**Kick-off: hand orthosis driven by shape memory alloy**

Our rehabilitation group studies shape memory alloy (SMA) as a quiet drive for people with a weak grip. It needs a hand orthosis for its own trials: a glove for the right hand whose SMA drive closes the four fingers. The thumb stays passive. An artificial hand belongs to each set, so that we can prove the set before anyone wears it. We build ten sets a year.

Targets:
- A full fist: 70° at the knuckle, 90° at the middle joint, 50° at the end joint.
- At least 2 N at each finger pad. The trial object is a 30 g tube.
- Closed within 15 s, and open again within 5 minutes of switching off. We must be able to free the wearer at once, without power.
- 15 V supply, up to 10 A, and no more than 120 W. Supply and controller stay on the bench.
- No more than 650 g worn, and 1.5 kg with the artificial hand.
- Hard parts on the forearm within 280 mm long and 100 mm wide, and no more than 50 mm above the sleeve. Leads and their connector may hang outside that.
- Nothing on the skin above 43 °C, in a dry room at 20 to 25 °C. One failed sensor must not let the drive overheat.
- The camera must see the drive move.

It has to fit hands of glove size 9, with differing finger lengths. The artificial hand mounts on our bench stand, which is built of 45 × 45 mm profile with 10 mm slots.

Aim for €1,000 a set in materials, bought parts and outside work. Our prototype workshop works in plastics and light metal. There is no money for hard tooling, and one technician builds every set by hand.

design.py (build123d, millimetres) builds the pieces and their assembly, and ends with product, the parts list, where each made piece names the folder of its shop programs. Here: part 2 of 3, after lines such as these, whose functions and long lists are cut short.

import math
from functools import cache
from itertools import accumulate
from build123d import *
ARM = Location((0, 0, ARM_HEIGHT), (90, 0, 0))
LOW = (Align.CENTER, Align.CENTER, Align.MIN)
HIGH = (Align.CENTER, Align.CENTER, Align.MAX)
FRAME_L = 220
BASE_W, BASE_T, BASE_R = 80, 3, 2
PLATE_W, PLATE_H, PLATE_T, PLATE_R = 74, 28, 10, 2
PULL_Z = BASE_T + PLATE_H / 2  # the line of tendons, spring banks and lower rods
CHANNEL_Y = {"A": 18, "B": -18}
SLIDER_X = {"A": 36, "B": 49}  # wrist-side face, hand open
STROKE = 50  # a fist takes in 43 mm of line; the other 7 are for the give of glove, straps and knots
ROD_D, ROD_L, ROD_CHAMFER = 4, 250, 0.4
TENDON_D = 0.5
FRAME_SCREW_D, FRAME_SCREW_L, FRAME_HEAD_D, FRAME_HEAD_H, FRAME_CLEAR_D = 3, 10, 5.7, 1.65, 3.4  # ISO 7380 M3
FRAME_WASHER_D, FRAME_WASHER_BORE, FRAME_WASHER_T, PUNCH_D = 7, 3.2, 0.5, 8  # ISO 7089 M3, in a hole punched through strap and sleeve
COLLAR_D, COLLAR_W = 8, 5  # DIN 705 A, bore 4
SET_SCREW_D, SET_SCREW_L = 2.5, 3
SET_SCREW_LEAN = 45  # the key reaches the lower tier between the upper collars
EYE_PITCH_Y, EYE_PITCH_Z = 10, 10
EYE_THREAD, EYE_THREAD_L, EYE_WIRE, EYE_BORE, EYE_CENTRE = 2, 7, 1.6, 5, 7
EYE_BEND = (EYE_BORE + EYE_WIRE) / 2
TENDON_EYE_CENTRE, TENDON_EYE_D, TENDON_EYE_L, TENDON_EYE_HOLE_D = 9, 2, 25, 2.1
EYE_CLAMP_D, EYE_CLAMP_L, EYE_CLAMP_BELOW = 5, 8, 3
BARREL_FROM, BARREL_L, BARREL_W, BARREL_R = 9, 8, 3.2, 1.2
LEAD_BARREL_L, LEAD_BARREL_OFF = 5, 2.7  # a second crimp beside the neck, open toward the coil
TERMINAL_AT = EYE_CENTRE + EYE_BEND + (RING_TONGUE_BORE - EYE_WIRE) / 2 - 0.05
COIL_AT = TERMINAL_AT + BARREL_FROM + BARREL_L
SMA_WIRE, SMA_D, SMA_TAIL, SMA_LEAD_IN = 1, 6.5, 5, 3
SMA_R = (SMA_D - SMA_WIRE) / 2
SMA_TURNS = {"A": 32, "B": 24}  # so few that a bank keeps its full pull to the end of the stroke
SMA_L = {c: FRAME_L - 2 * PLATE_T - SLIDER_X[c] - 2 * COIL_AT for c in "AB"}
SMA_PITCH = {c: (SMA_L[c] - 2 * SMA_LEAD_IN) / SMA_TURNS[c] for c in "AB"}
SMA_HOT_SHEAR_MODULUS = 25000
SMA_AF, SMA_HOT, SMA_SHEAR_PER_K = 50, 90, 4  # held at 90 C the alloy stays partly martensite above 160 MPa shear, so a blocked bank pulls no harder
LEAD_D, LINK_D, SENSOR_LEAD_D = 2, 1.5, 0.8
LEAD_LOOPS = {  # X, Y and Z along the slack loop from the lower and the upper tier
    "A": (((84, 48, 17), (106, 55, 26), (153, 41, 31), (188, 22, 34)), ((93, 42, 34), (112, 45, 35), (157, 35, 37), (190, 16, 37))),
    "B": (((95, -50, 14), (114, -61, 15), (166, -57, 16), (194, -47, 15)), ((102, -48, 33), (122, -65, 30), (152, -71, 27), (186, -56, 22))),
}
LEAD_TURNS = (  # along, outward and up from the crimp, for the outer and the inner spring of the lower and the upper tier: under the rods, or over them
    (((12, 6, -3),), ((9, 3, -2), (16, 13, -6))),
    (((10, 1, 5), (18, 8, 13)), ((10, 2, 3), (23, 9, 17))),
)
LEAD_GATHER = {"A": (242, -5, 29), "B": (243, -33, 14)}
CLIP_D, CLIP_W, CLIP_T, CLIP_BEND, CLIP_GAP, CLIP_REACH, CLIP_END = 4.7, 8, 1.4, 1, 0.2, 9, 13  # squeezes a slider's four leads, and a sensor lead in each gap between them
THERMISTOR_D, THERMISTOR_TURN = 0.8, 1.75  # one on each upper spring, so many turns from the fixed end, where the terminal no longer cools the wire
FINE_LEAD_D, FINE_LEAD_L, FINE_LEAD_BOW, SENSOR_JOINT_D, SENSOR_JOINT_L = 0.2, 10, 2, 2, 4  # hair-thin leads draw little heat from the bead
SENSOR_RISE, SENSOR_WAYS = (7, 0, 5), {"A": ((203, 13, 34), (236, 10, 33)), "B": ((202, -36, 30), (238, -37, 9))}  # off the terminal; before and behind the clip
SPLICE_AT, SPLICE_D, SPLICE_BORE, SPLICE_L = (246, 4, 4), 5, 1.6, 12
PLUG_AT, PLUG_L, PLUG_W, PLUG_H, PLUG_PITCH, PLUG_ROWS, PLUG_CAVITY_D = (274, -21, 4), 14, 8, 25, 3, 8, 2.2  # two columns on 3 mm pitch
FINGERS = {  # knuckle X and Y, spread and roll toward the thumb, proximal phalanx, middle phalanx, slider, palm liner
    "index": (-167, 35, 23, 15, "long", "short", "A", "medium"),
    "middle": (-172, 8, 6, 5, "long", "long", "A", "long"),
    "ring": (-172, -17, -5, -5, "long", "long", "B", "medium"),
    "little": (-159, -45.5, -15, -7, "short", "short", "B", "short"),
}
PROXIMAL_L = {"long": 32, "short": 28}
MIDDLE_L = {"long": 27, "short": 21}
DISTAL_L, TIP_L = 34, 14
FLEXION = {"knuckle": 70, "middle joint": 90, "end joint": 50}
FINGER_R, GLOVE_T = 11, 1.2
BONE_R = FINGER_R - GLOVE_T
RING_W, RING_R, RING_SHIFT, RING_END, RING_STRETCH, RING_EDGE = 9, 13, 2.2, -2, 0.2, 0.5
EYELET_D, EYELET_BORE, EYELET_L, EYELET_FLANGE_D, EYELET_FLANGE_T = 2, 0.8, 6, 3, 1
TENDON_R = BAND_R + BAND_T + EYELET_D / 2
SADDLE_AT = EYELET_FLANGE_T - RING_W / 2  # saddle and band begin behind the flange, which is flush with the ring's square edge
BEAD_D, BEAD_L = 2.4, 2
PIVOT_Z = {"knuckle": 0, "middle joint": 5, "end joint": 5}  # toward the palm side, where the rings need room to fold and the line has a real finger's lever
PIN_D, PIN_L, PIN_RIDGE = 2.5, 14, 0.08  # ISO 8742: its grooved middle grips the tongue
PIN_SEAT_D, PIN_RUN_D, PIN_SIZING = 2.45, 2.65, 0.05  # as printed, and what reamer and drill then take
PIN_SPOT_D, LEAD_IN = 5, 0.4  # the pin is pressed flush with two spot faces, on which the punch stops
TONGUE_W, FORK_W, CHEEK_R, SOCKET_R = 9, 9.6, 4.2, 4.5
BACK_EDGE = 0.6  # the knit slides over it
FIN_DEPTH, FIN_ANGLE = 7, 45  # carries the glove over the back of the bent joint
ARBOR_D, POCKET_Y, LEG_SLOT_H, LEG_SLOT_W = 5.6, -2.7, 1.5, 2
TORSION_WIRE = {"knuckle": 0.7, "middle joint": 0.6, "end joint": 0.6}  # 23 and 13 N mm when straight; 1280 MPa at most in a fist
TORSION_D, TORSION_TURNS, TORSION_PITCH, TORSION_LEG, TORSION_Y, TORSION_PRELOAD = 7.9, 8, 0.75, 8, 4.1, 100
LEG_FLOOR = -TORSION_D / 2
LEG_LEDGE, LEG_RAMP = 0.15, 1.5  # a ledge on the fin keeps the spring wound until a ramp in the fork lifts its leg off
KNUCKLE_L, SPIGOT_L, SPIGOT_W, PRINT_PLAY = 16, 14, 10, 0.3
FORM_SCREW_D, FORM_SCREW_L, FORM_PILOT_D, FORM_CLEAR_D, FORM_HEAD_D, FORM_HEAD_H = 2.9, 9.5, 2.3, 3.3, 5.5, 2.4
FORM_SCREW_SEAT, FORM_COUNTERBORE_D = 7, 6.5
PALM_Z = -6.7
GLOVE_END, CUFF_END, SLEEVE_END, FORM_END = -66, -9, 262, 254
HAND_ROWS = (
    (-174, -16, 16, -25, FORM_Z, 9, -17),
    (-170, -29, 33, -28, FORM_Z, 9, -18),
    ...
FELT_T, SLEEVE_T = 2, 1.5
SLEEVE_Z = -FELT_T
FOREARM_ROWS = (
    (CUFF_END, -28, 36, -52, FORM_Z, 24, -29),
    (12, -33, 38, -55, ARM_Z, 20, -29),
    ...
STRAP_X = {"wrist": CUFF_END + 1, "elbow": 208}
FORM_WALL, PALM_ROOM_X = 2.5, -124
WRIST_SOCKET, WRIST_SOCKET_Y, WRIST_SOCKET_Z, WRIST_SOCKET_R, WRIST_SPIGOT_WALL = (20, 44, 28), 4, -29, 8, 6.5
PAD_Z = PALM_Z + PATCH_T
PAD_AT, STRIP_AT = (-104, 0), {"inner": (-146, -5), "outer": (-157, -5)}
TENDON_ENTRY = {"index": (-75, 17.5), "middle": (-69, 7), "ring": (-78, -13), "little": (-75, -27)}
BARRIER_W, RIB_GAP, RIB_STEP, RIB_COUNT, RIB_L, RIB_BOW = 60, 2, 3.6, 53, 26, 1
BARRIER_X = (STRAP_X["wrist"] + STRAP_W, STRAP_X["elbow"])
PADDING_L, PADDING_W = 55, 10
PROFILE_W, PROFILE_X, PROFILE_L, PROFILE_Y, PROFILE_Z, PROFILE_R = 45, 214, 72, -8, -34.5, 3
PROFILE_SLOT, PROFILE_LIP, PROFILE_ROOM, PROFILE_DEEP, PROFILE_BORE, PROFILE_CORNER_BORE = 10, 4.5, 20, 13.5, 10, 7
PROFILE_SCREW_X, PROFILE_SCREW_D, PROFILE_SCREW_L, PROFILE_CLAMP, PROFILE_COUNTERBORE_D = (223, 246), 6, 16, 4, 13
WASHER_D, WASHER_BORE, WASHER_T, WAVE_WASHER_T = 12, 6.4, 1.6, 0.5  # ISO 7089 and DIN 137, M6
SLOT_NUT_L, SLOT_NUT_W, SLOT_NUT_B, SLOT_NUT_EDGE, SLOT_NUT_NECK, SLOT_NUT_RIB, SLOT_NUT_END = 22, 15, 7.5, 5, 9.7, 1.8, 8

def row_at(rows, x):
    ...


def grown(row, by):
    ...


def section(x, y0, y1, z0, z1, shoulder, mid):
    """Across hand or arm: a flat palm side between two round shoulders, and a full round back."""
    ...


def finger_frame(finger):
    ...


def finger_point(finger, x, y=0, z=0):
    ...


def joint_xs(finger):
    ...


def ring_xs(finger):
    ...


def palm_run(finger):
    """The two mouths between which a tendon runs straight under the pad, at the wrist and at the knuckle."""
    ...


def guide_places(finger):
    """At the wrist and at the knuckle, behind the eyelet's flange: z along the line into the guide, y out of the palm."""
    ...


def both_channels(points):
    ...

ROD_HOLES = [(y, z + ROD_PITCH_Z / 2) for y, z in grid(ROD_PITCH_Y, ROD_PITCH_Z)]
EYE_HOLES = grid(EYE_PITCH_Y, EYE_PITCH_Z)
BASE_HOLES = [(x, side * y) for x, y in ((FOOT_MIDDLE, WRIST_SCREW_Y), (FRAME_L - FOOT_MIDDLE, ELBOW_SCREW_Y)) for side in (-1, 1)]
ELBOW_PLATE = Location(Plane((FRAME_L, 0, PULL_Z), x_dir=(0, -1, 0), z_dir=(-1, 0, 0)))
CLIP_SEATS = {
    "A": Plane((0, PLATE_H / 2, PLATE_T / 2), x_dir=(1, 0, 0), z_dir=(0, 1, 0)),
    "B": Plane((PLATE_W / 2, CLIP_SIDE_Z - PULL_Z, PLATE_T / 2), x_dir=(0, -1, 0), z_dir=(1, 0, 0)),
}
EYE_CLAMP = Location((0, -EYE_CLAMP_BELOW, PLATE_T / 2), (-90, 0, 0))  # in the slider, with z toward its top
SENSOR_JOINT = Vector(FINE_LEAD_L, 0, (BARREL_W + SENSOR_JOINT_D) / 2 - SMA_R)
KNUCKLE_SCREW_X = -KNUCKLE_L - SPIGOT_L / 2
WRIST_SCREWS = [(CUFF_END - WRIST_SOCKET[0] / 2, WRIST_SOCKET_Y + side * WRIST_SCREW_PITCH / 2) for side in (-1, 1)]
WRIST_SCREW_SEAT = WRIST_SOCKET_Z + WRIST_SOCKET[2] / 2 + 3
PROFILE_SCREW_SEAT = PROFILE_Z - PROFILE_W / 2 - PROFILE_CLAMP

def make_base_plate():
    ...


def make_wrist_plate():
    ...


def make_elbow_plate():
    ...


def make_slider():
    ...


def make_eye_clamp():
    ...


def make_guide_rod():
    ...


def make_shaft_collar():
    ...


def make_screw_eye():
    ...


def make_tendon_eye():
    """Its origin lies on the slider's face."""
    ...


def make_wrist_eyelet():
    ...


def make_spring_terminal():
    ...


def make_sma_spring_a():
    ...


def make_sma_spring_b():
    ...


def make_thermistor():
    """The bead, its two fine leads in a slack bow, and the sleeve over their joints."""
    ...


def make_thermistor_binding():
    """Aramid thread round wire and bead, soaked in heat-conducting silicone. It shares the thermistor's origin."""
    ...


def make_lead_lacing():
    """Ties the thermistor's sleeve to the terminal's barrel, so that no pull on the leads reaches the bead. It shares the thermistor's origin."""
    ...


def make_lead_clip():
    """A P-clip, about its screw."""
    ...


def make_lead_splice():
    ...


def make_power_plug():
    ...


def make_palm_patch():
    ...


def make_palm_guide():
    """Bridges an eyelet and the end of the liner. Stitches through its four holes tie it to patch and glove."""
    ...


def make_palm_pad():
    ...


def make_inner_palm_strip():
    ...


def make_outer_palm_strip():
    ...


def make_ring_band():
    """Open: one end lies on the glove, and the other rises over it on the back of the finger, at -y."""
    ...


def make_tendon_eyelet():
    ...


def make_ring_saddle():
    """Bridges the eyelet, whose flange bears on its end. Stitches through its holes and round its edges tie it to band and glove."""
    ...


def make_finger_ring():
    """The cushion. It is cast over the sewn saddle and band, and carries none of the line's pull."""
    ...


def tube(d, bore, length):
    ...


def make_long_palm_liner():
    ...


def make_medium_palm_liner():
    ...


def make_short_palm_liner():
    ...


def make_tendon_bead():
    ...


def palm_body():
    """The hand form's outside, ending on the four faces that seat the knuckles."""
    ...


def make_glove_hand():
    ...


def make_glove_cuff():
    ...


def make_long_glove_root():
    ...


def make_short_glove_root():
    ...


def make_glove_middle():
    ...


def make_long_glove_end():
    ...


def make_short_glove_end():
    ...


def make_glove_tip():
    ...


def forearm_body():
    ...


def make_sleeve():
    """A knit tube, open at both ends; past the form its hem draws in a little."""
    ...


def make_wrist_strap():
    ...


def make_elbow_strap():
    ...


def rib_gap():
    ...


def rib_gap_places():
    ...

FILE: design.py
def make_heat_barrier():
    """Aramid felt under the clear base; its ribs are cut, not knitted"""
    length = BARRIER_X[1] - BARRIER_X[0]
    gap = rib_gap()
    with BuildSketch() as blank:
        RectangleRounded(length, BARRIER_W, BASE_R)
    with BuildPart() as felt:
        extrude(Face(blank.face().outer_wire(), [Pos(x, y) * gap for x, y in rib_gap_places()]), amount=FELT_T, dir=(0, 0, 1))
    return felt.part


def make_edge_padding():
    with BuildPart() as padding:
        with BuildSketch():
            RectangleRounded(PADDING_L, PADDING_W, 1)
        extrude(amount=FELT_T)
    return padding.part


# ---- Hand form. Its springs straighten its fingers and draw the sliders home as the banks cool, as a wearer does
# A wearer moves wrist and thumb freely; on the form they are rigid
def bone(start, end):
    with BuildPart() as bar:
        with BuildSketch(Plane((start, 0, 0), x_dir=(0, 0, -1), z_dir=(1, 0, 0))):
            Circle(BONE_R)
        extrude(amount=end - start)
    return bar.part


def ray(angle):
    """A point well outside the finger, so many degrees from the palm side toward the tip."""
    return 3 * FINGER_R * math.sin(math.radians(angle)), 3 * FINGER_R * math.cos(math.radians(angle))


def fin(radius, angle):
    with BuildSketch() as sector:
        Circle(radius)
        Polygon((0, 0), ray(angle - 180), ray(180), align=None, mode=Mode.INTERSECT)
    return sector.sketch


def back_groove(x):
    """The room that chamfers both edges across the back of a joint."""
    with BuildPart() as groove:
        with BuildSketch():
            Polygon((x, BONE_R - BACK_EDGE), (x + 2 * BACK_EDGE, BONE_R + BACK_EDGE), (x - 2 * BACK_EDGE, BONE_R + BACK_EDGE), align=None)
        revolve(axis=Axis.X, revolution_arc=-180)
    return groove.part


def fin_r(joint):
    return FIN_DEPTH + PIVOT_Z[joint]


def lead_in(radius, y, inward, outward, arc=360):
    """The room that chamfers a round edge about the pin, on the face at y. inward: the way into the piece along the pin; outward: 1 in a hole, -1 on a boss."""
    with BuildPart() as room:
        with BuildSketch(Plane.YZ):
            corner = [(y - inward * LEAD_IN / 4, radius + outward * 1.25 * LEAD_IN), (y + inward * 1.25 * LEAD_IN, radius - outward * LEAD_IN / 4)]
            Polygon(*corner, (corner[0][0], corner[1][1]), align=None)
        revolve(axis=Axis.Y, revolution_arc=arc)
    return room.part


def with_fork(blank, x, joint):
    """Forks the blank at x. Its square back stops the next phalanx when straight, its mitred palm side when bent."""
    side, slot = Plane((x, 0, PIVOT_Z[joint]), x_dir=(1, 0, 0), z_dir=(0, -1, 0)), fin(fin_r(joint) + PRINT_PLAY, FIN_ANGLE + 3)
    groove = back_groove(x)
    chamfers = [room for hand in (-1, 1) for room in (lead_in(PIN_RUN_D / 2, hand * PIN_L / 2, -hand, 1), lead_in(CHEEK_R, hand * FORK_W / 2, hand, -1, 180))]
    with BuildPart() as forked:
        add(blank)
        with BuildSketch(side):
            Polygon((0, 0), ray(180), ray(90), ray(-FLEXION[joint] / 2), align=None)
            Circle(CHEEK_R, mode=Mode.SUBTRACT)
        extrude(amount=FINGER_R, both=True, mode=Mode.SUBTRACT)
        add(groove, mode=Mode.SUBTRACT)
        with BuildSketch(side):
            Circle(SOCKET_R)
            add(slot)
        extrude(amount=FORK_W / 2, both=True, mode=Mode.SUBTRACT)
        with BuildSketch(side.offset(-FORK_W / 2)):
            Polygon((0, LEG_FLOOR + LEG_SLOT_H), (-TORSION_LEG - 1, LEG_FLOOR + LEG_SLOT_H), (-TORSION_LEG - 1, LEG_FLOOR), (1 - TORSION_LEG, LEG_FLOOR),
                    (-SOCKET_R, LEG_FLOOR - LEG_RAMP), (0, LEG_FLOOR - LEG_RAMP), align=None)
        extrude(amount=LEG_SLOT_W, mode=Mode.SUBTRACT)
        with BuildSketch(side.offset(PIN_L / 2), side.offset(-PIN_L / 2 - FINGER_R)):
            Circle(PIN_SPOT_D / 2)
        extrude(amount=FINGER_R, mode=Mode.SUBTRACT)
        with Locations(side):
            Hole(PIN_RUN_D / 2)
        with Locations(side.origin):
            add(chamfers, mode=Mode.SUBTRACT)
    return forked.part


def with_tongue(blank, joint):
    """Gives the blank a tongue at the origin, with an arbor and a slot for the torsion spring."""
    side, reach = Plane((0, 0, PIVOT_Z[joint]), x_dir=(1, 0, 0), z_dir=(0, -1, 0)), fin_r(joint)
    back, groove = fin(reach, FIN_ANGLE), back_groove(0)
    chamfers = [lead_in(ARBOR_D / 2, TONGUE_W / 2, -1, -1), *(lead_in(PIN_SEAT_D / 2, hand * TONGUE_W / 2, -hand, 1) for hand in (-1, 1))]
    with BuildPart() as tongued:
        add(blank)
        add(groove, mode=Mode.SUBTRACT)
        with BuildSketch(side):
            Polygon((0, 0), ray(FLEXION[joint] / 2), ray(-90), ray(-135), ray(180), align=None)
            Circle(CHEEK_R, mode=Mode.SUBTRACT)
            add(back, mode=Mode.SUBTRACT)
        extrude(amount=FINGER_R, both=True, mode=Mode.SUBTRACT)
        with BuildSketch(side.offset(TONGUE_W / 2), side.offset(-TONGUE_W / 2 - FINGER_R)):  # room for the fork's cheeks
            Circle(SOCKET_R)
            Rectangle(reach, 3 * reach, align=(Align.MAX, Align.CENTER))
        extrude(amount=FINGER_R, mode=Mode.SUBTRACT)
        with BuildSketch(side.offset(-POCKET_Y)):
            Circle(SOCKET_R)
            with Locations((0, LEG_FLOOR)):
                Rectangle(TORSION_LEG + 1, LEG_SLOT_H, align=(Align.MIN, Align.MIN))
            with Locations((0, LEG_FLOOR - LEG_LEDGE)):
                Rectangle(reach, SOCKET_R, align=(Align.MAX, Align.MIN))
            Circle(ARBOR_D / 2, mode=Mode.SUBTRACT)
        extrude(amount=-2 * FINGER_R, mode=Mode.SUBTRACT)
        with Locations(side):
            Hole(PIN_SEAT_D / 2)
        with Locations(side.origin):
            add(chamfers, mode=Mode.SUBTRACT)
    return tongued.part


def make_knuckle():
    forked = with_fork(bone(-KNUCKLE_L, SOCKET_R), 0, "knuckle")
    with BuildPart() as knuckle:
        add(forked)
        with BuildSketch(Plane.YZ.offset(-KNUCKLE_L)):
            Rectangle(SPIGOT_W, SPIGOT_W)
        extrude(amount=1 - SPIGOT_L)
        chamfer(knuckle.edges().group_by(Axis.X)[0], 0.8)
        with Locations((KNUCKLE_SCREW_X, 0, 0)):
            Hole(FORM_PILOT_D / 2)
    return knuckle.part


def phalanx(length, root_joint, tip_joint):
    return with_tongue(with_fork(bone(-fin_r(root_joint), length + SOCKET_R), length, tip_joint), root_joint)


def make_long_proximal_phalanx():
    return phalanx(PROXIMAL_L["long"], "knuckle", "middle joint")


def make_short_proximal_phalanx():
    return phalanx(PROXIMAL_L["short"], "knuckle", "middle joint")


def make_long_middle_phalanx():
    return phalanx(MIDDLE_L["long"], "middle joint", "end joint")


def make_short_middle_phalanx():
    return phalanx(MIDDLE_L["short"], "middle joint", "end joint")


def make_distal_phalanx():
    dome = DISTAL_L - TIP_L
    with BuildPart() as blank:
        with BuildSketch():
            with Locations((dome, 0)):
                Ellipse(TIP_L - GLOVE_T, BONE_R)
                Rectangle(dome + fin_r("end joint"), 2 * BONE_R, align=(Align.MAX, Align.CENTER))
            split(bisect_by=Plane.XZ, keep=Keep.BOTTOM)
        revolve(axis=Axis.X)
    return with_tongue(blank.part, "end joint")


def torsion_r(joint):
    return (TORSION_D - TORSION_WIRE[joint]) / 2


def torsion_spring(joint):
    height, radius = TORSION_TURNS * TORSION_PITCH, torsion_r(joint)
    way = Vector(2 * math.pi * radius, -TORSION_PITCH, 0).normalized()
    start, end = Vector(0, TORSION_Y, -radius), Vector(0, TORSION_Y - height, -radius)
    coil = Plane((0, TORSION_Y, 0), x_dir=(0, 0, -1), z_dir=(0, -1, 0))
    turns = [coil * Edge.make_helix(TORSION_PITCH, TORSION_PITCH, radius, center=(0, 0, k * TORSION_PITCH)) for k in range(TORSION_TURNS)]
    with BuildPart() as spring:
        with BuildSketch(Plane(start - way * TORSION_LEG, z_dir=way)):
            Circle(TORSION_WIRE[joint] / 2)
        sweep(path=Wire([Edge.make_line(start - way * TORSION_LEG, start), *turns, Edge.make_line(end, end + way * TORSION_LEG)]))
    return spring.part


def make_knuckle_spring():
    return torsion_spring("knuckle")


def make_finger_spring():
    return torsion_spring("middle joint")


def make_palm_form():
    body = palm_body()
    depth, wide, high = WRIST_SOCKET
    room_x = CUFF_END - depth - FORM_WALL
    room = [grown(row_at(HAND_ROWS, PALM_ROOM_X + (room_x - PALM_ROOM_X) * k / 11), -FORM_WALL) for k in range(12)]
    with BuildPart() as palm:
        add(body)
        loft([section(*r) for r in room], mode=Mode.SUBTRACT)
        with BuildSketch(Plane.YZ.offset(CUFF_END)):
            with Locations((WRIST_SOCKET_Y, WRIST_SOCKET_Z)):
                RectangleRounded(wide, high, WRIST_SOCKET_R)
        extrude(amount=-depth - FORM_WALL - 1, mode=Mode.SUBTRACT)
        with Locations(*[finger_frame(f) * Pos(-KNUCKLE_L, 0, 0) for f in FINGERS]):
            Box(2 * SPIGOT_L, SPIGOT_W + PRINT_PLAY, SPIGOT_W + PRINT_PLAY, mode=Mode.SUBTRACT)
        with Locations(*[finger_frame(f) * Pos(KNUCKLE_SCREW_X, 0, FORM_SCREW_SEAT) for f in FINGERS], *[Pos(x, y, WRIST_SCREW_SEAT) for x, y in WRIST_SCREWS]):
            Cylinder(FORM_COUNTERBORE_D / 2, 8, align=LOW, mode=Mode.SUBTRACT)
            Cylinder(FORM_CLEAR_D / 2, 5, align=HIGH, mode=Mode.SUBTRACT)
    return palm.part


def make_forearm_form():
    body = forearm_body()
    depth, wide, high = WRIST_SOCKET
    room_from, room_to = CUFF_END + 4, PROFILE_X - FORM_WALL
    room = [grown(row_at(FOREARM_ROWS, room_from + (room_to - room_from) * k / 15), -FORM_WALL) for k in range(16)]
    with BuildPart() as spigot:
        with BuildSketch(Plane.YZ.offset(CUFF_END)):
            with Locations((WRIST_SOCKET_Y, WRIST_SOCKET_Z)):
                RectangleRounded(wide - PRINT_PLAY, high - PRINT_PLAY, WRIST_SOCKET_R)
        extrude(amount=-depth)
        chamfer(spigot.edges().group_by(Axis.X)[0], 1)
    with BuildPart() as forearm:
        add(body)
        add(spigot.part)
        loft([section(*r) for r in room], mode=Mode.SUBTRACT)
        with BuildSketch(Plane.YZ.offset(CUFF_END - depth)):
            with Locations((WRIST_SOCKET_Y, WRIST_SOCKET_Z)):
                RectangleRounded(wide - 2 * WRIST_SPIGOT_WALL, high - 2 * WRIST_SPIGOT_WALL, WRIST_SOCKET_R - WRIST_SPIGOT_WALL)
        extrude(amount=depth + 5, mode=Mode.SUBTRACT)
        with BuildSketch(Plane.YZ.offset(PROFILE_X)):  # socket for the 45 x 45 profile, which is drawn against its back wall
            with Locations((PROFILE_Y, PROFILE_Z + PRINT_PLAY)):
                RectangleRounded(PROFILE_W + 2 * PRINT_PLAY, PROFILE_W + 2 * PRINT_PLAY, 1)
        extrude(amount=PROFILE_L, mode=Mode.SUBTRACT)
        with Locations((PROFILE_X, PROFILE_Y, PROFILE_Z)):
            Cylinder(PROFILE_W / 3, 3 * FORM_WALL, rotation=(0, 90, 0), mode=Mode.SUBTRACT)  # lets the powder out
        with Locations(*[(x, y, WRIST_SCREW_SEAT) for x, y in WRIST_SCREWS]):
            Cylinder(FORM_PILOT_D / 2, FORM_SCREW_L + 1, align=HIGH, mode=Mode.SUBTRACT)
        with Locations(*[(x, PROFILE_Y, PROFILE_SCREW_SEAT) for x in PROFILE_SCREW_X]):
            Cylinder(PROFILE_SCREW_D / 2 + PRINT_PLAY, PROFILE_CLAMP + 1, align=LOW, mode=Mode.SUBTRACT)
            Cylinder(PROFILE_COUNTERBORE_D / 2, 15, align=HIGH, mode=Mode.SUBTRACT)
    return forearm.part


def make_support_profile():
    face, low = PROFILE_W / 2, PROFILE_W / 2 - PROFILE_DEEP
    half = [(face + 1, PROFILE_SLOT / 2), (face - PROFILE_LIP, PROFILE_SLOT / 2), (face - PROFILE_LIP, PROFILE_ROOM / 2), (low + 4, PROFILE_ROOM / 2), (low, PROFILE_ROOM / 2 - 4)]
    with BuildPart() as profile:
        with BuildSketch():
            RectangleRounded(PROFILE_W, PROFILE_W, PROFILE_R)
            with PolarLocations(0, 4):
                Polygon(*half, *[(x, -y) for x, y in half[::-1]], align=None, mode=Mode.SUBTRACT)
            Circle(PROFILE_BORE / 2, mode=Mode.SUBTRACT)
            with GridLocations(PROFILE_W - 12, PROFILE_W - 12, 2, 2):
                Circle(PROFILE_CORNER_BORE / 2, mode=Mode.SUBTRACT)
        extrude(amount=PROFILE_L)
    return profile.part


# ---- Standard parts
def screw(d, length, head, key):
    """head: the head's outline as (radius, z) from the shank outward and up; key: the hexagon socket across flats."""
    top = head[-1][1]
    with BuildPart() as part:
        with BuildSketch(Plane.XZ):
            Polygon((0, -length), (0.38 * d, -length), (d / 2, 0.12 * d - length), *head, (0, top), align=None)
        revolve(axis=Axis.Z)
        with BuildSketch(Plane.XY.offset(top)):
            RegularPolygon(key / 2, 6, major_radius=False)
        extrude(amount=-0.4 * d, mode=Mode.SUBTRACT)
    return part.part


def make_frame_screw():
    rim = FRAME_HEAD_D / 2
    return screw(FRAME_SCREW_D, FRAME_SCREW_L, [(FRAME_SCREW_D / 2, 0), (rim, 0), (rim, 0.25), (rim - 0.25, 0.65), (rim - 0.9, 1.25), (1.2, FRAME_HEAD_H)], 2)


def make_frame_washer():
    return tube(FRAME_WASHER_D, FRAME_WASHER_BORE, FRAME_WASHER_T)


def make_set_screw():
    return screw(SET_SCREW_D, SET_SCREW_L, [(SET_SCREW_D / 2, 0)], 1.3)


def make_profile_screw():
    return screw(PROFILE_SCREW_D, PROFILE_SCREW_L, [(PROFILE_SCREW_D / 2, 0), (5, 0), (5, 5.4), (4.5, 6)], 5)


def make_profile_washer():
    return tube(WASHER_D, WASHER_BORE, WASHER_T)


def make_wave_washer():
    return tube(WASHER_D, WASHER_BORE, WAVE_WASHER_T)


def make_form_screw():
    with BuildPart() as part:
        with BuildSketch(Plane.XZ):
            Polygon((0, -FORM_SCREW_L), (0.3, -FORM_SCREW_L), (FORM_SCREW_D / 2, 2.3 - FORM_SCREW_L), (FORM_SCREW_D / 2, 0), (FORM_HEAD_D / 2, 0),
                    (FORM_HEAD_D / 2, 1.4), (1.8, FORM_HEAD_H), (0, FORM_HEAD_H), align=None)
        revolve(axis=Axis.Z)
        with BuildSketch(Plane.XY.offset(FORM_HEAD_H)):
            Rectangle(3, 0.7)
            Rectangle(0.7, 3)
        extrude(amount=-1.3, mode=Mode.SUBTRACT)
    return part.part


def make_joint_pin():
    with BuildPart() as pin:
        Cylinder(PIN_D / 2, PIN_L)
        chamfer(pin.edges().filter_by(GeomType.CIRCLE), 0.25)
        with PolarLocations(PIN_D / 2, 3):
            Box(2 * PIN_RIDGE, 0.6, PIN_L / 3)
            Box(0.5, 0.25, PIN_L / 3, mode=Mode.SUBTRACT)
    return pin.part


def make_slot_nut():
    half = [(SLOT_NUT_NECK / 2, SLOT_NUT_RIB), (SLOT_NUT_NECK / 2, 0), (SLOT_NUT_W / 2, 0), (SLOT_NUT_W / 2, -SLOT_NUT_EDGE), (SLOT_NUT_W / 2 - SLOT_NUT_B + SLOT_NUT_EDGE, -SLOT_NUT_B)]
    with BuildPart() as nut:
        with BuildSketch(Plane.YZ.offset(-SLOT_NUT_END)):
            Polygon(*[(-y, z) for y, z in half], *half[::-1], align=None)
        extrude(amount=SLOT_NUT_L)
        with Locations((SLOT_NUT_L - SLOT_NUT_END - 2.6, 0, 0.5 - SLOT_NUT_B)):
            Sphere(2)  # the sprung ball
        Hole(PROFILE_SCREW_D / 2)
    return nut.part


# ---- Where the copies stand
def facing(origin, z_dir, x_dir=(0, 1, 0)):
    return ARM * Location(Plane(origin, x_dir=x_dir, z_dir=z_dir))


def on_finger(finger, x=0):
    return ARM * finger_frame(finger) * Pos(x, 0, 0)


def world(point):
    return [round(v, 3) for v in (ARM * Pos(point)).position]


def way(direction):
    x, y, z = Vector(direction).normalized()
    return [round(v, 4) for v in (x, -z, y)]


def sized(column, size):
    return [f for f in FINGERS if FINGERS[f][column] == size]


def sized_copy(finger, column, piece):
    size = FINGERS[finger][column]
    return f"{size.capitalize()} {piece}-{sized(column, size).index(finger) + 1}"


def copies(piece, first, last):
    return [f"{piece}-{k}" for k in range(first, last + 1)]


def liner_place(finger):
    return ARM * guide_places(finger)[0] * Pos(0, 0, EYELET_L - EYELET_FLANGE_T)


def taut(points):
    """A line drawn straight through (body, point), turning closely at each."""
    out = []
    for (body, a), (next_body, b) in zip(points, points[1:]):
        step = (b - a).normalized() * min(1.5, (b - a).length / 3)
        out += [[body, world(a + step * bool(out)), way(step)], [next_body, world(b - step * (b is not points[-1][1])), way(step)]]
    return out


def slack(points, first, last):
    """A lead that curves freely through (body, point), from one direction to another."""
    spots = [Vector(p) for _, p in points]
    ways = [first, *((b - a).normalized() + (c - b).normalized() for a, b, c in zip(spots, spots[1:], spots[2:])), last]
    return [[body, world(p), way(w)] for (body, _), p, w in zip(points, spots, ways)]


def finger_bodies(finger):
    return ["frame", *(f"{finger} {part}" for part in ("proximal", "middle", "distal"))]


def ring_place(finger, k):
    """The first ring's mitre faces the tip, the others' face the palm."""
    return on_finger(finger, ring_xs(finger)[k]) * Location(Plane.YZ) * Rot(0, 180 * (k > 0), 0)


def clip_place(channel):
    return ELBOW_PLATE * Location(CLIP_SEATS[channel])


def thermistor_place(channel, side):
    """In the wire, on top of an upper coil."""
    x = FRAME_L - PLATE_T - COIL_AT - SMA_LEAD_IN - THERMISTOR_TURN * SMA_PITCH[channel]
    return Vector(x, CHANNEL_Y[channel] + side * EYE_PITCH_Y / 2, PULL_Z + EYE_PITCH_Z / 2 + SMA_R)


def tendon(finger):
    """From the slider's eye to the bead, which bears on the last eyelet's flange; the line is knotted behind it."""
    channel, bodies = FINGERS[finger][6], finger_bodies(finger)
    entry, knuckle = palm_run(finger)
    side = math.copysign(TENDON_D / 2, TENDON_ENTRY[finger][1] - sum(TENDON_ENTRY[f][1] for f in sized(6, channel)) / 2)
    y = CHANNEL_Y[channel] + side
    points = [(f"slider {channel}", Vector(SLIDER_X[channel] - TENDON_EYE_CENTRE - EYE_BEND - EYE_WIRE / 2, y, PULL_Z)), ("frame", Vector(-EYELET_FLANGE_T, y, PULL_Z)), ("frame", entry), ("frame", knuckle)]
    square, mitred = RING_W / 2, EYELET_L - RING_W / 2
    for body, x, mouths in zip(bodies[1:], ring_xs(finger), ((-square, mitred), (-mitred, square), (-mitred, square + BEAD_L))):
        points += [(body, finger_point(finger, x + mouth, 0, TENDON_R)) for mouth in mouths]
    return taut(points)


def in_plug(channel, pole):
    """Straight into a cavity. Each channel has a column, with pole 1 at the top."""
    at = Vector(PLUG_AT) + Vector(0, math.copysign(PLUG_PITCH / 2, CHANNEL_Y[channel]), ((PLUG_ROWS + 1) / 2 - pole) * PLUG_PITCH)
    return [["frame", world(at + Vector(x, 0, 0)), way((1, 0, 0))] for x in (-1, PLUG_L / 2)]


def run(body, start, end):
    return [[body, world(p), way(Vector(end) - Vector(start))] for p in (start, end)]


def slider_lead(channel, dy, dz):
    """Out of a terminal's second crimp, in a slack loop beside the frame, through the clip, to its own pole."""
    out = math.copysign(1, CHANNEL_Y[channel])
    inner, upper, body = dy * out < 0, dz > 0, f"slider {channel}"
    mouth = Vector(SLIDER_X[channel] + PLATE_T + TERMINAL_AT + BARREL_FROM, CHANNEL_Y[channel] + dy + out * LEAD_BARREL_OFF, PULL_Z + dz)
    turn = LEAD_TURNS[upper][inner]
    loop = [Vector(x + inner * (8 if k == 0 else 0), y - out * 2.3 * inner, z + inner) for k, (x, y, z) in enumerate(LEAD_LOOPS[channel][upper])]
    lane = Vector(0, out * (0.5 - inner), upper - 0.5) * CLIP_D * 0.4
    clip = (clip_place(channel) * Pos(-CLIP_REACH, 0, CLIP_D / 2 + CLIP_T)).position + lane
    half, gather = Vector(CLIP_W / 2, 0, 0), Vector(LEAD_GATHER[channel]) + lane * 1.3
    before = slack([(body, p) for p in [mouth, *(mouth + Vector(x, out * y, z) for x, y, z in turn), *loop[:2]]] + [("frame", p) for p in [*loop[2:], clip - half]], (1, 0, 0), (1, 0, 0))
    behind = slack([("frame", p) for p in (clip + half, gather, PLUG_AT)], (1, 0, 0), (1, 0, 0))
    del before[-3]  # the middle of the loop is free to take up the stroke
    return [run(body, mouth - Vector(LEAD_BARREL_L, 0, 0), mouth)[0], *before, *behind[:2], *in_plug(channel, 1 + 2 * inner + (not upper))]


def link_lead(channel, dy):
    """Joins the fixed terminals of an upper and a lower spring."""
    mouth = Vector(FRAME_L - PLATE_T - TERMINAL_AT - BARREL_FROM, CHANNEL_Y[channel] + dy + math.copysign(LEAD_BARREL_OFF, dy), PULL_Z)
    r = EYE_PITCH_Z / 2
    points = [((LEAD_BARREL_L, r), (-1, 0)), ((0, r), (-1, 0)), ((-r, 0), (0, -1)), ((0, -r), (1, 0)), ((LEAD_BARREL_L, -r), (1, 0))]
    return [["frame", world(mouth + Vector(x, 0, z)), way((dx, 0, dz))] for (x, z), (dx, dz) in points]

def sensor_lead(channel, side, k):
    """From a thermistor through the clip, and on with more slack than the power leads: the guard's to poles 5 and 6, the driver's to pole 7 and into the splice."""
    joint = thermistor_place(channel, side) + SENSOR_JOINT + Vector(SENSOR_JOINT_L, (k - 0.5) * SENSOR_LEAD_D, 0)
    gap = 2 * (side > 0) + k
    lane = Vector(0, (CLIP_D - SENSOR_LEAD_D) / 2, 0).rotate(Axis.X, 90 * gap)
    clip, half = (clip_place(channel) * Pos(-CLIP_REACH, 0, CLIP_D / 2 + CLIP_T)).position + lane, Vector(CLIP_W / 2, 0, 0)
    ahead, behind = (Vector(p) + lane / 2 for p in SENSOR_WAYS[channel])
    splice = Vector(SPLICE_AT) + Vector(0, math.copysign(SENSOR_LEAD_D / 2, CHANNEL_Y[channel]), 0)
    end = run("frame", splice, splice + Vector(SPLICE_L / 2, 0, 0)) if gap == 3 else in_plug(channel, 5 + gap)
    before = slack([("frame", p) for p in (joint, joint + Vector(SENSOR_RISE), ahead, clip - half)], (1, 0, 0), (1, 0, 0))
    return [*before, *slack([("frame", p) for p in (clip + half, behind, splice if gap == 3 else PLUG_AT)], (1, 0, 0), (1, 0, 0))[:2], *end]


def common_lead():
    """From the splice to pole 8."""
    return [*run("frame", Vector(SPLICE_AT) + Vector(SPLICE_L / 2, 0, 0), Vector(SPLICE_AT) + Vector(SPLICE_L, 0, 0)), *in_plug("A", PLUG_ROWS)]


if __name__ == "__main__":
    ALONG, BACK = (1, 0, 0), (-1, 0, 0)
    rods = [(y, PULL_Z + z) for y, z in both_channels(ROD_HOLES)]
    banks = [(c, CHANNEL_Y[c] + y, PULL_Z + z) for c in "AB" for y, z in EYE_HOLES]
    leans = [math.copysign(SET_SCREW_LEAN, y) * (z == 0) for y, z in ROD_HOLES] * 4
    collars = [facing((x, y, z), ALONG) for x in (-COLLAR_W / 2, FRAME_L + COLLAR_W / 2) for y, z in rods]
    collars = [place * Rot(0, 0, lean) for place, lean in zip(collars, leans)]
    frame_screws = [ARM * Location((x, y, 0), (180, 0, 0)) for x, y in BASE_HOLES] + [ARM * clip_place(c) * Pos(0, 0, 2 * CLIP_T + CLIP_GAP) for c in "AB"]
    sliders = [facing((SLIDER_X[c], CHANNEL_Y[c], PULL_Z), ALONG) for c in "AB"]
    sensors = [ARM * Pos(thermistor_place(c, side)) for c in "AB" for side in (-1, 1)]
    guides = [ARM * place for f in FINGERS for place in guide_places(f)]
    finger_joints = [on_finger(f, x) * Pos(0, 0, PIVOT_Z[name]) for f in FINGERS for x, name in zip(joint_xs(f), FLEXION)]
    rings = [ring_place(f, k) for f in FINGERS for k in range(3)]
    profile_screws = [ARM * Location((x, PROFILE_Y, PROFILE_SCREW_SEAT), (180, 0, 0)) for x in PROFILE_SCREW_X]

    slider, guide_rod, collar, set_screw, frame_screw = make_slider(), make_guide_rod(), make_shaft_collar(), make_set_screw(), make_frame_screw()
    eye, terminal, spring_a, spring_b = make_screw_eye(), make_spring_terminal(), make_sma_spring_a(), make_sma_spring_b()
    tendon_eye, eye_clamp, wrist_eyelet, tendon_eyelet = make_tendon_eye(), make_eye_clamp(), make_wrist_eyelet(), make_tendon_eyelet()
    thermistor, binding, lacing, lead_clip, knuckle_spring = make_thermistor(), make_thermistor_binding(), make_lead_lacing(), make_lead_clip(), make_knuckle_spring()
    ring, saddle, ring_band, guide, medium_liner, bead = make_finger_ring(), make_ring_saddle(), make_ring_band(), make_palm_guide(), make_medium_palm_liner(), make_tendon_bead()
    long_root, glove_middle, long_end, short_end, glove_tip = make_long_glove_root(), make_glove_middle(), make_long_glove_end(), make_short_glove_end(), make_glove_tip()
    knuckle, long_proximal, long_middle, short_middle = make_knuckle(), make_long_proximal_phalanx(), make_long_middle_phalanx(), make_short_middle_phalanx()
    distal, pin, finger_spring, form_screw = make_distal_phalanx(), make_joint_pin(), make_finger_spring(), make_form_screw()
    profile_screw, washer, wave_washer, slot_nut, frame_washer = make_profile_screw(), make_profile_washer(), make_wave_washer(), make_slot_nut(), make_frame_washer()

    assembly = Compound(children=[
        ARM * make_base_plate(),  # Base plate-1
        facing((0, 0, PULL_Z), ALONG) * make_wrist_plate(),  # Wrist plate-1
        ARM * ELBOW_PLATE * make_elbow_plate(),  # Elbow plate-1
        *[place * frame_washer for place in frame_screws],  # Frame washer
        *[place * Pos(0, 0, FRAME_WASHER_T) * frame_screw for place in frame_screws],  # Frame screw
        *[facing((0, CHANNEL_Y[c], PULL_Z), ALONG) * wrist_eyelet for c in "AB"],  # Wrist eyelet
        *[place * slider for place in sliders],  # Slider
        *[facing(((FRAME_L - ROD_L) / 2, y, z), ALONG) * guide_rod for y, z in rods],  # Guide rod
        *[place * collar for place in collars],  # Shaft collar
        *[place * Location((0, ROD_D / 2 + SET_SCREW_L, 0), (-90, 0, 0)) * set_screw for place in collars],  # Set screw
        *[place * Rot(180, 0, 0) * tendon_eye for place in sliders],  # Tendon eye
        *[place * EYE_CLAMP * eye_clamp for place in sliders],  # Eye clamp
        *[place * EYE_CLAMP * Pos(0, 0, EYE_CLAMP_BELOW + TENDON_EYE_D / 2 + SET_SCREW_L) * set_screw for place in sliders],  # Set screw
        *[facing((SLIDER_X[c] + PLATE_T, y, z), ALONG) * eye for c, y, z in banks],  # Screw eye
        *[facing((FRAME_L - PLATE_T, y, z), BACK) * eye for c, y, z in banks],  # Screw eye
        *[facing((SLIDER_X[c] + PLATE_T + TERMINAL_AT, y, z), (0, CHANNEL_Y[c], 0), ALONG) * terminal for c, y, z in banks],  # Spring terminal
        *[facing((FRAME_L - PLATE_T - TERMINAL_AT, y, z), (0, y - CHANNEL_Y[c], 0), BACK) * terminal for c, y, z in banks],  # Spring terminal
        *[facing((SLIDER_X[c] + PLATE_T + COIL_AT, y, z), ALONG) * spring_a for c, y, z in banks[:4]],  # SMA spring A
        *[facing((SLIDER_X[c] + PLATE_T + COIL_AT, y, z), ALONG) * spring_b for c, y, z in banks[4:]],  # SMA spring B
        *[place * thermistor for place in sensors],  # Thermistor
        *[place * binding for place in sensors],  # Thermistor binding
        *[place * lacing for place in sensors],  # Lead lacing
        *[ARM * clip_place(c) * lead_clip for c in "AB"],  # Lead clip
        facing(SPLICE_AT, ALONG) * make_lead_splice(),  # Lead splice-1
        ARM * Pos(PLUG_AT) * make_power_plug(),  # Power plug-1
        ARM * make_glove_hand(),  # Glove hand-1
        ARM * make_glove_cuff(),  # Glove cuff-1
        *[on_finger(f) * long_root for f in sized(4, "long")],  # Long glove root
        on_finger("little") * make_short_glove_root(),  # Short glove root-1
        *[on_finger(f, joint_xs(f)[1]) * glove_middle for f in FINGERS],  # Glove middle
        *[on_finger(f, joint_xs(f)[2]) * long_end for f in sized(5, "long")],  # Long glove end
        *[on_finger(f, joint_xs(f)[2]) * short_end for f in sized(5, "short")],  # Short glove end
        *[on_finger(f, joint_xs(f)[2]) * glove_tip for f in FINGERS],  # Glove tip
        ARM * Pos(0, 0, PALM_Z) * make_palm_patch(),  # Palm patch-1
        ARM * Pos(*PAD_AT, PAD_Z) * make_palm_pad(),  # Palm pad-1
        ARM * Pos(*STRIP_AT["inner"], PAD_Z) * make_inner_palm_strip(),  # Inner palm strip-1
        ARM * Pos(*STRIP_AT["outer"], PAD_Z) * make_outer_palm_strip(),  # Outer palm strip-1
        liner_place("middle") * make_long_palm_liner(),  # Long palm liner-1
        *[liner_place(f) * medium_liner for f in sized(7, "medium")],  # Medium palm liner
        liner_place("little") * make_short_palm_liner(),  # Short palm liner-1
        *[place * guide for place in guides],  # Palm guide
        *[place * ring for place in rings],  # Finger ring
        *[place * saddle for place in rings],  # Ring saddle
        *[place * Pos(0, TENDON_R, SADDLE_AT) * tendon_eyelet for place in rings],  # Tendon eyelet
        *[place * tendon_eyelet for place in guides],  # Tendon eyelet
        *[place * ring_band for place in rings],  # Ring band
        *[place * Pos(0, TENDON_R, -RING_W / 2 - BEAD_L) * bead for place in rings[2::3]],  # Tendon bead
        ARM * make_sleeve(),  # Sleeve-1
        ARM * Pos(STRAP_X["wrist"], 0, 0) * make_wrist_strap(),  # Wrist strap-1
        ARM * Pos(STRAP_X["elbow"], 0, 0) * make_elbow_strap(),  # Elbow strap-1
        ARM * Pos(sum(BARRIER_X) / 2, 0, SLEEVE_Z) * make_heat_barrier(),  # Heat barrier-1
        ARM * Pos(BARRIER_X[0] + PADDING_L / 2, (BARRIER_W + PADDING_W) / 2, SLEEVE_Z) * make_edge_padding(),  # Edge padding-1
        ARM * make_palm_form(),  # Palm form-1
        ARM * make_forearm_form(),  # Forearm form-1
        *[on_finger(f) * knuckle for f in FINGERS],  # Knuckle
        *[on_finger(f) * long_proximal for f in sized(4, "long")],  # Long proximal phalanx
        on_finger("little") * make_short_proximal_phalanx(),  # Short proximal phalanx-1
        *[on_finger(f, joint_xs(f)[1]) * long_middle for f in sized(5, "long")],  # Long middle phalanx
        *[on_finger(f, joint_xs(f)[1]) * short_middle for f in sized(5, "short")],  # Short middle phalanx
        *[on_finger(f, joint_xs(f)[2]) * distal for f in FINGERS],  # Distal phalanx
        *[place * Rot(90, 0, 0) * pin for place in finger_joints],  # Joint pin
        *[place * knuckle_spring for place in finger_joints[::3]],  # Knuckle spring
        *[place * finger_spring for k, place in enumerate(finger_joints) if k % 3],  # Finger spring
        *[on_finger(f, KNUCKLE_SCREW_X) * Pos(0, 0, FORM_SCREW_SEAT) * form_screw for f in FINGERS],  # Form screw
        *[ARM * Pos(x, y, WRIST_SCREW_SEAT) * form_screw for x, y in WRIST_SCREWS],  # Form screw
        facing((PROFILE_X, PROFILE_Y, PROFILE_Z), ALONG) * make_support_profile(),  # Support profile-1
        *[place * washer for place in profile_screws],  # Profile washer
        *[place * Pos(0, 0, WASHER_T) * wave_washer for place in profile_screws],  # Wave washer
        *[place * Pos(0, 0, WASHER_T + WAVE_WASHER_T) * profile_screw for place in profile_screws],  # Profile screw
        *[place * Pos(0, 0, -PROFILE_CLAMP - PROFILE_LIP) * slot_nut for place in profile_screws],  # Slot nut
    ])

    GLOVE = "work glove, size 9, right hand, nylon knit with nitrile coating"
    ACTUATOR = "NiTiCu shape memory spring actuator, trained two-way, wire 1, coil 6.5, Af 50 C, 5 A, cut to length, with twin-crimp ring terminals"
    STRAP = "hook-and-loop strap, 20 wide"
    NITRILE, SILICONE, NYLON = "#4b4e55 rubber", "#c4d3dc rubber", "#e8e6df plastic"

    def made(name, material, finish, **more):
        return {name: {"folder": name.lower().replace(" ", "_"), "material": material, "finish": finish, **more}}

    def cloth(name, sold_as, finish, grams):
        return {name: {"bought": sold_as, "material": "fabric", "finish": finish, "grams": grams}}

    def thread(male, d, pitch, start, end):
        return {"male": male, "d": d, "pitch": pitch, "from": list(start), "to": list(end)}

    def bank_force(channel, drawn_in):
        """Hot pull in N."""
        stretch = SMA_L[channel] - 2 * SMA_LEAD_IN - SMA_TURNS[channel] * SMA_WIRE - drawn_in
        strain = stretch * SMA_WIRE / (4 * math.pi * SMA_R**2 * SMA_TURNS[channel])
        shear = min(SMA_HOT_SHEAR_MODULUS * strain, SMA_SHEAR_PER_K * (SMA_HOT - SMA_AF))
        return int(len(EYE_HOLES) * shear * math.pi * SMA_WIRE**3 / (16 * SMA_R))

    bodies = {"frame": ["Base plate-1"]}
    joints, couples, stops, springs, slings, joins, drives, finger_steps = [], [], [], [], [], [], [], []
    for k, c in enumerate("AB"):
        bodies[f"slider {c}"] = [f"Slider-{k + 1}", f"Tendon eye-{k + 1}", f"Eye clamp-{k + 1}", f"Set screw-{len(collars) + k + 1}",
                                 *copies("Screw eye", 4 * k + 1, 4 * k + 4), *copies("Spring terminal", 4 * k + 1, 4 * k + 4)]
        joints.append({"name": f"slider {c}", "type": "slide", "on": "frame", "moves": f"slider {c}", "at": world((SLIDER_X[c] + PLATE_T / 2, CHANNEL_Y[c], PULL_Z)), "axis": way(ALONG), "range": [0, STROKE]})
        stops += [{"joint": f"slider {c}", "at": end, "between": [f"Slider-{k + 1}", "Base plate-1"]} for end in (0, STROKE)]
        joins += [[f"Eye clamp-{k + 1}", f"Slider-{k + 1}", "glue"], [f"Wrist eyelet-{k + 1}", "Wrist plate-1", "glue"]]
        for n, upper in enumerate((3, 4), 2 * k + 1):
            for thread_piece, seat in (("Thermistor binding", f"SMA spring {c}-{upper}"), ("Lead lacing", f"Spring terminal-{8 + 4 * k + upper}")):
                joins += [[f"{thread_piece}-{n}", held, "tie"] for held in (seat, f"Thermistor-{n}")]
        drives.append({"joint": f"slider {c}", "by": [f"Spring terminal-{4 * k + 9}", f"Spring terminal-{4 * k + 1}"], "rated": bank_force(c, STROKE), "peak": bank_force(c, 0), "speed": 5, "brake": False})
    actuators = [[f"SMA spring {c}-{k % 4 + 1}", f"Spring terminal-{k + 1}", f"Spring terminal-{k + 9}"] for k, (c, y, z) in enumerate(banks)]
    for k, (c, y, z) in enumerate(banks):
        springs.append({"copy": actuators[k][0], "from": [f"slider {c}", world((SLIDER_X[c] + PLATE_T + COIL_AT, y, z))], "to": ["frame", world((FRAME_L - PLATE_T - COIL_AT, y, z))]})
        joins += [[actuators[k][1], f"Screw eye-{k + 1}", "linked"], [actuators[k][2], f"Screw eye-{k + 9}", "linked"]]
    glove = ["Glove hand-1", "Glove cuff-1"]
    for k, f in enumerate(FINGERS):
        c, links = FINGERS[f][6], finger_bodies(f)
        bones = [f"Knuckle-{k + 1}", sized_copy(f, 4, "proximal phalanx"), sized_copy(f, 5, "middle phalanx"), f"Distal phalanx-{k + 1}"]
        skins = [sized_copy(f, 4, "glove root"), f"Glove middle-{k + 1}", sized_copy(f, 5, "glove end"), f"Glove tip-{k + 1}"]
        tipward, across = (way(finger_point(f, *p) - finger_point(f, 0)) for p in ((1, 0, 0), (0, 1, 0)))
        steps = [{"put": [bones[0]]}]
        for j, (x, name) in enumerate(zip(joint_xs(f), FLEXION)):
            n, joint = 3 * k + j + 1, f"{f} {name}"
            spring, leg_z = f"Finger spring-{2 * k + j}" if j else f"Knuckle spring-{k + 1}", PIVOT_Z[name] - torsion_r(name)
            bodies[links[j]].append(spring)
            bodies[links[j + 1]] = [bones[j + 1], f"Joint pin-{n}", f"Finger ring-{n}", f"Ring saddle-{n}", f"Tendon eyelet-{n}", f"Ring band-{n}"]
            joints.append({"name": joint, "type": "hinge", "on": links[j], "moves": links[j + 1], "at": world(finger_point(f, x, 0, PIVOT_Z[name])), "axis": [-v for v in across], "range": [0, FLEXION[name]]})
            couples.append({"follows": joint, "drive": f"slider {c}", "ratio": FLEXION[name] / STROKE, "cable": True})
            stops += [{"joint": joint, "at": angle, "between": [bones[j + 1], bones[j]]} for angle in (0, FLEXION[name])]
            springs.append({"copy": spring, "from": [links[j], world(finger_point(f, x - TORSION_LEG, TORSION_Y, leg_z))],
                            "to": [links[j + 1], world(finger_point(f, x + TORSION_LEG, TORSION_Y - TORSION_TURNS * TORSION_PITCH, leg_z))]})
            slings.append([skins[j], links[j], links[j + 1]])
            # Only the saddle is sewn on, through band and glove, so the knit can slide under the band at the back.
            joins += [[f"Joint pin-{n}", bones[j + 1], "press"], [f"Ring band-{n}", skins[j + 1], "sew"], [f"Ring saddle-{n}", f"Ring band-{n}", "sew"],
                      [f"Tendon eyelet-{n}", f"Ring saddle-{n}", "glue"], [f"Finger ring-{n}", f"Ring band-{n}", "overmould"]]
            finger_steps.append({"group": joint, "steps": [{"put": [bones[j + 1]]}, {"put": [spring], "from": across, "travel": 20}]})
            steps += [{"put": [f"@{joint}"], "from": tipward, "travel": 25}, {"put": [f"Joint pin-{n}"], "from": across, "travel": 25}]
        for link, carried in zip(links[1:], (skins[:2], skins[2:3], [skins[3], f"Tendon bead-{k + 1}"])):
            bodies[link] += carried
        joins += [[skin, core, "press"] for skin, core in zip(skins, [bones[1], *bones[1:]])]  # the knit is only stretched over them
        joins.append([sized_copy(f, 7, "palm liner"), "Palm patch-1", "sew"])
        glove += skins
        finger_steps += [{"group": f"{f} finger", "steps": steps}, {"put": [f"@{f} finger"], "from": tipward, "travel": 40},
                         {"put": [f"Form screw-{k + 1}"], "from": way(finger_point(f, 0, 0, 1) - finger_point(f, 0)), "travel": 20}]
    OUT, UNDER = way((0, 0, 1)), way((0, 0, -1))

    def eyelet_into(holder, n, place):
        return {"group": holder, "steps": [{"put": [holder]}, {"put": [f"Tendon eyelet-{n}"], "from": list(-place.z_axis.direction), "travel": 2 * EYELET_L}]}

    # The glove is sewn by hand off the form, while no silicone covers a stitch. Then its coating is sealed, so that it doesn't stop the cure, and the cushions are cast on.
    holders = [eyelet_into(f"Ring saddle-{n}", n, place) for n, place in enumerate(rings, 1)]
    holders += [eyelet_into(f"Palm guide-{n}", len(rings) + n, place) for n, place in enumerate(guides, 1)]
    joins += [join for n in range(1, len(guides) + 1) for join in ([f"Palm guide-{n}", "Palm patch-1", "sew"], [f"Tendon eyelet-{len(rings) + n}", f"Palm guide-{n}", "glue"])]
    glove_steps = [
        {"put": glove},
        {"put": ["Palm patch-1"], "from": OUT, "travel": 10},
        {"put": [sized_copy(f, 7, "palm liner") for f in FINGERS], "from": OUT, "travel": 10},
        *[{"put": [f"@Palm guide-{n}"], "from": OUT, "travel": 10} for n in range(1, len(guides) + 1)],
        {"put": copies("Ring band", 1, len(rings)), "in_place": "wound"},
        *[{"put": [f"@Ring saddle-{n}"], "from": list(place.y_axis.direction), "travel": 20} for n, place in enumerate(rings, 1)],
        {"put": copies("Finger ring", 1, len(rings)), "in_place": "poured"},
        *[{"put": [copy], "in_place": "poured"} for copy in ("Palm pad-1", "Inner palm strip-1", "Outer palm strip-1")],
    ]

    product = {
        "name": "SMA-actuated hand orthosis glove",
        "yearly": 10,
        "pieces": {
            **made("Base plate", "acrylic", "clear"),
            **made("Wrist plate", "acrylic", "clear"),
            **made("Elbow plate", "acrylic", "clear"),
            **made("Slider", "acrylic", "clear"),
            **made("Eye clamp", "brass C360", "brass", threads=[thread(False, SET_SCREW_D, 0.45, (0, 0, EYE_CLAMP_L), (0, 0, 0))]),
            **made("Guide rod", "stainless steel 303", "stainless steel"),
            **made("Palm patch", "fabric", "#43464c fabric"),
            **made("Palm pad", "silicone", "#b4c8d8 rubber"),
            **made("Inner palm strip", "silicone", SILICONE),
            **made("Outer palm strip", "silicone", SILICONE),
            **made("Finger ring", "silicone", SILICONE),
            **made("Long palm liner", "PTFE", "#9a9da0 plastic"),
            **made("Medium palm liner", "PTFE", "#9a9da0 plastic"),
            **made("Short palm liner", "PTFE", "#9a9da0 plastic"),
            **made("Palm guide", "PA12", "#4b4e55 plastic"),
            **made("Ring saddle", "PA12", NYLON),
            **made("Heat barrier", "felt", "#77797a felt"),
            **made("Edge padding", "felt", "#ece6cc felt"),
            **made("Palm form", "PA12", NYLON),
            **made("Forearm form", "PA12", NYLON),
            **made("Knuckle", "PA12", "#4b4e55 plastic"),
            **made("Long proximal phalanx", "PA12", "#4b4e55 plastic"),
            **made("Short proximal phalanx", "PA12", "#4b4e55 plastic"),
            **made("Long middle phalanx", "PA12", "#4b4e55 plastic"),
            **made("Short middle phalanx", "PA12", "#4b4e55 plastic"),
            **made("Distal phalanx", "PA12", "#4b4e55 plastic"),
            **made("Knuckle spring", "spring steel", "steel"),
            **made("Finger spring", "spring steel", "steel"),
            **made("Support profile", "aluminium 6063-T6", "aluminium"),
            **cloth("Glove hand", GLOVE, NITRILE, 16),
            **cloth("Glove cuff", GLOVE, "#1c35a0 fabric", 4),
            **cloth("Long glove root", GLOVE, NITRILE, 1),
            **cloth("Short glove root", GLOVE, NITRILE, 0.8),
            **cloth("Glove middle", GLOVE, NITRILE, 0.6),
            **cloth("Long glove end", GLOVE, NITRILE, 0.8),
            **cloth("Short glove end", GLOVE, NITRILE, 0.7),
            **cloth("Glove tip", GLOVE, NITRILE, 0.6),
            **cloth("Ring band", "low-profile hook-and-loop strap, back to back, 6 wide, 110 long", "#8b8d90 fabric", 0.2),
            **cloth("Thermistor binding", "aramid sewing thread, 0.15", "#24252b fabric", 0.01),
            **cloth("Lead lacing", "aramid lacing cord, 0.3", "#24252b fabric", 0.02),
            **cloth("Sleeve", "protective forearm sleeve, aramid knit", "#17181f fabric", 40),
            **cloth("Wrist strap", STRAP + ", 300 long", "#1b1c22 fabric", 4),
            **cloth("Elbow strap", STRAP + ", 350 long", "#1b1c22 fabric", 5),
            "SMA spring A": {"bought": ACTUATOR, "material": "nickel titanium", "finish": "#34364e paint", "grams": 2.9},
            "SMA spring B": {"bought": ACTUATOR, "material": "nickel titanium", "finish": "#34364e paint", "grams": 2.2},
            "Spring terminal": {"bought": ACTUATOR, "material": "copper", "finish": "tin", "grams": 0.8},
            "Screw eye": {"bought": "screw eye with shoulder, M2 x 7, eye 5, stainless", "material": "stainless steel 304", "finish": "stainless steel", "grams": 0.5,
                          "threads": [thread(True, EYE_THREAD, 0.4, (0, 0, -EYE_THREAD_L), (0, 0, 0))]},
            "Tendon eye": {"bought": "eye pin, closed, plain shank 2 x 25, eye 5, stainless", "material": "stainless steel 304", "finish": "stainless steel", "grams": 0.9},
            "Tendon eyelet": {"bought": "flanged ceramic eyelet, polished, 2 x 0.8 x 6, flange 3", "material": "ceramic", "finish": "white plastic", "grams": 0.07},
            "Wrist eyelet": {"bought": "flanged ceramic eyelet, polished, 4 x 2 x 6, flange 5", "material": "ceramic", "finish": "white plastic", "grams": 0.24},
            "Shaft collar": {"bought": "shaft collar DIN 705 A 4, stainless", "material": "stainless steel 303", "finish": "stainless steel", "grams": 1.4,
                             "threads": [thread(False, SET_SCREW_D, 0.45, (0, ROD_D / 2, 0), (0, COLLAR_D / 2, 0))]},
            "Tendon bead": {"bought": "crimp bead 2.4 for 0.5 line", "material": "brass", "finish": "nickel", "grams": 0.07},
            "Thermistor": {"bought": "NTC thermistor 100 k, glass bead 0.8, to 250 C, with two fine insulated leads and silicone extension leads", "material": "glass", "finish": "#24252b plastic", "grams": 0.03},
            "Lead clip": {"bought": "nylon P-clip 3/16 inch, 8 wide, M3, natural", "material": "PA6", "finish": "#d9dde0 plastic", "grams": 0.5},
            "Lead splice": {"bought": "insulated butt splice in sealed heat-shrink, 0.1 to 0.5 mm2", "material": "PA6", "finish": "#b9bcb8 plastic", "grams": 0.3},
            "Power plug": {"bought": "keyed and latching in-line crimp plug, 2 x 8 poles, 3 mm pitch, 8.5 A a pole", "material": "PA6", "finish": "#3a404b plastic", "grams": 4},
            "Slot nut": {"bought": "T-slot nut for profile, slot 10, M6, drop-in with ball, steel", "material": "mild steel", "finish": "zinc steel", "grams": 19.3,
                         "threads": [thread(False, PROFILE_SCREW_D, 1, (0, 0, SLOT_NUT_RIB), (0, 0, -SLOT_NUT_B))]},
            "Joint pin": {"bought": "grooved pin ISO 8742 2.5 x 14, centre grooves", "material": "mild steel", "finish": "steel", "grams": 0.5},
            "Frame screw": {"bought": "ISO7380 M3x10"},
            "Frame washer": {"bought": "ISO7089 M3"},
            "Set screw": {"bought": "ISO4026 M2.5x3"},
            "Profile screw": {"bought": "ISO4762 M6x16"},
            "Profile washer": {"bought": "ISO7089 M6"},
            "Wave washer": {"bought": "DIN137 M6"},
            "Form screw": {"bought": "TAPPING 2.9x9.5"},
        },
        "bodies": bodies,
        "joins": joins + [
            ["Palm patch-1", "Glove hand-1", "sew"],
            ["Palm pad-1", "Palm patch-1", "overmould"],
            ["Inner palm strip-1", "Palm patch-1", "overmould"],
            ["Outer palm strip-1", "Palm patch-1", "overmould"],
            ["Heat barrier-1", "Sleeve-1", "sew"],
            ["Wrist strap-1", "Sleeve-1", "sew"],
            ["Elbow strap-1", "Sleeve-1", "sew"],
            ["Base plate-1", "Heat barrier-1", "glue"],
            ["Base plate-1", "Wrist strap-1", "glue"],
            ["Base plate-1", "Elbow strap-1", "glue"],
            ["Base plate-1", "Edge padding-1", "glue"],
        ],
        "joints": joints,
        "couples": couples,
        "stops": stops,
        "springs": springs,
        "slings": slings,
        "drives": drives,
        "tools": [{"on": "Distal phalanx-2", "at": world(finger_point("middle", joint_xs("middle")[2] + DISTAL_L - TIP_L, 0, BONE_R)), "payload_kg": 0.03}],
        # One rail: 15 V, 10 A, isolated, from the bench controller: latching stop switch -> two relays in series -> for each bank a 5 A current limit, a shunt and a driver
        # The limit lies ahead of the driver, so a shorted driver passes no more than 5 A either.
        # A bank is one series circuit in 0.5 mm2 leads, of 2.5 ohm (A) or 1.9 ohm (B); the mating plug bridges pole 2 to 3:
        # pole 1 -> spring -> link -> spring -> pole 2; pole 3 -> spring -> link -> spring -> pole 4.
        # The driver's thermistor lies between pole 7 and, through the splice, pole 8. By it the wire is held at 90 C: 5 A to close, 1.7 to 2.8 A to keep a grip.
        # The guard's thermistor, on the other pair of springs, lies between poles 5 and 6. It drops the first relay at 100 C, on a broken lead, or when the two differ by 15 K.
        # A bead reads nine tenths of the wire's rise; both settings allow for it.
        # The cut-out needs no sensor: an analogue overload relay sums the square of the shunt's current over 30 s, as the wire does, and latches the second relay open.
        # It trips after 15 s of 5 A from cold, 3 to 11 s from a held grip, or at a lasting 3.1 A. It only backs up the guard: stretched coils are then under 115 C, closed ones near 190 C.
        # With its contacts released from the plug and its clip undone, a pair of springs unhooks with its link and leads.
        # A slider's two tendons are one braided UHMWPE line that slips through its closed eye, so both fingers pull alike; drawn as two
        "cables": [
            *[{"d": TENDON_D, "finish": "#e4e8ee plastic", "through": tendon(f)} for f in FINGERS],
            *[{"d": LEAD_D, "finish": "#555a63 rubber", "through": slider_lead(c, dy, dz)} for c in "AB" for dy, dz in EYE_HOLES],
            *[{"d": LINK_D, "finish": "#555a63 rubber", "through": link_lead(c, side * EYE_PITCH_Y / 2)} for c in "AB" for side in (-1, 1)],
            *[{"d": SENSOR_LEAD_D, "finish": "#555a63 rubber", "through": lead} for lead in [*(sensor_lead(c, side, k) for c in "AB" for side in (-1, 1) for k in (0, 1)), common_lead()]],
        ],
        "order": [
            {"put": ["Support profile-1"]},
            {"put": ["Slot nut-1"], "from": way(BACK), "travel": 30},
            {"put": ["Slot nut-2"], "from": way(ALONG), "travel": 55},
            {"put": ["Forearm form-1"], "from": way(BACK), "travel": 50},
            *[{"put": copies(piece, 1, 2), "from": UNDER, "travel": 30} for piece in ("Profile washer", "Wave washer", "Profile screw")],
            {"group": "sleeve", "steps": [  # sewn off the form
                {"put": ["Sleeve-1"]}, {"put": ["Wrist strap-1", "Elbow strap-1"], "in_place": "wound"}, {"put": ["Heat barrier-1"], "from": OUT, "travel": 10}]},
            {"put": ["@sleeve"], "along": "Forearm form-1"},
            {"put": ["Palm form-1"], "from": way(BACK), "travel": 30},
            {"put": copies("Form screw", 5, 6), "from": OUT, "travel": 20},
            *finger_steps,
            *holders,
            {"group": "glove", "steps": glove_steps},
            {"put": ["@glove"], "along": "Palm form-1"},  # pulled on with its bands open, over palm, thumb and fingers at once
            *[{"put": [f"Tendon bead-{n}"], "from": list(-place.z_axis.direction), "travel": 30} for n, place in enumerate(rings[2::3], 1)],
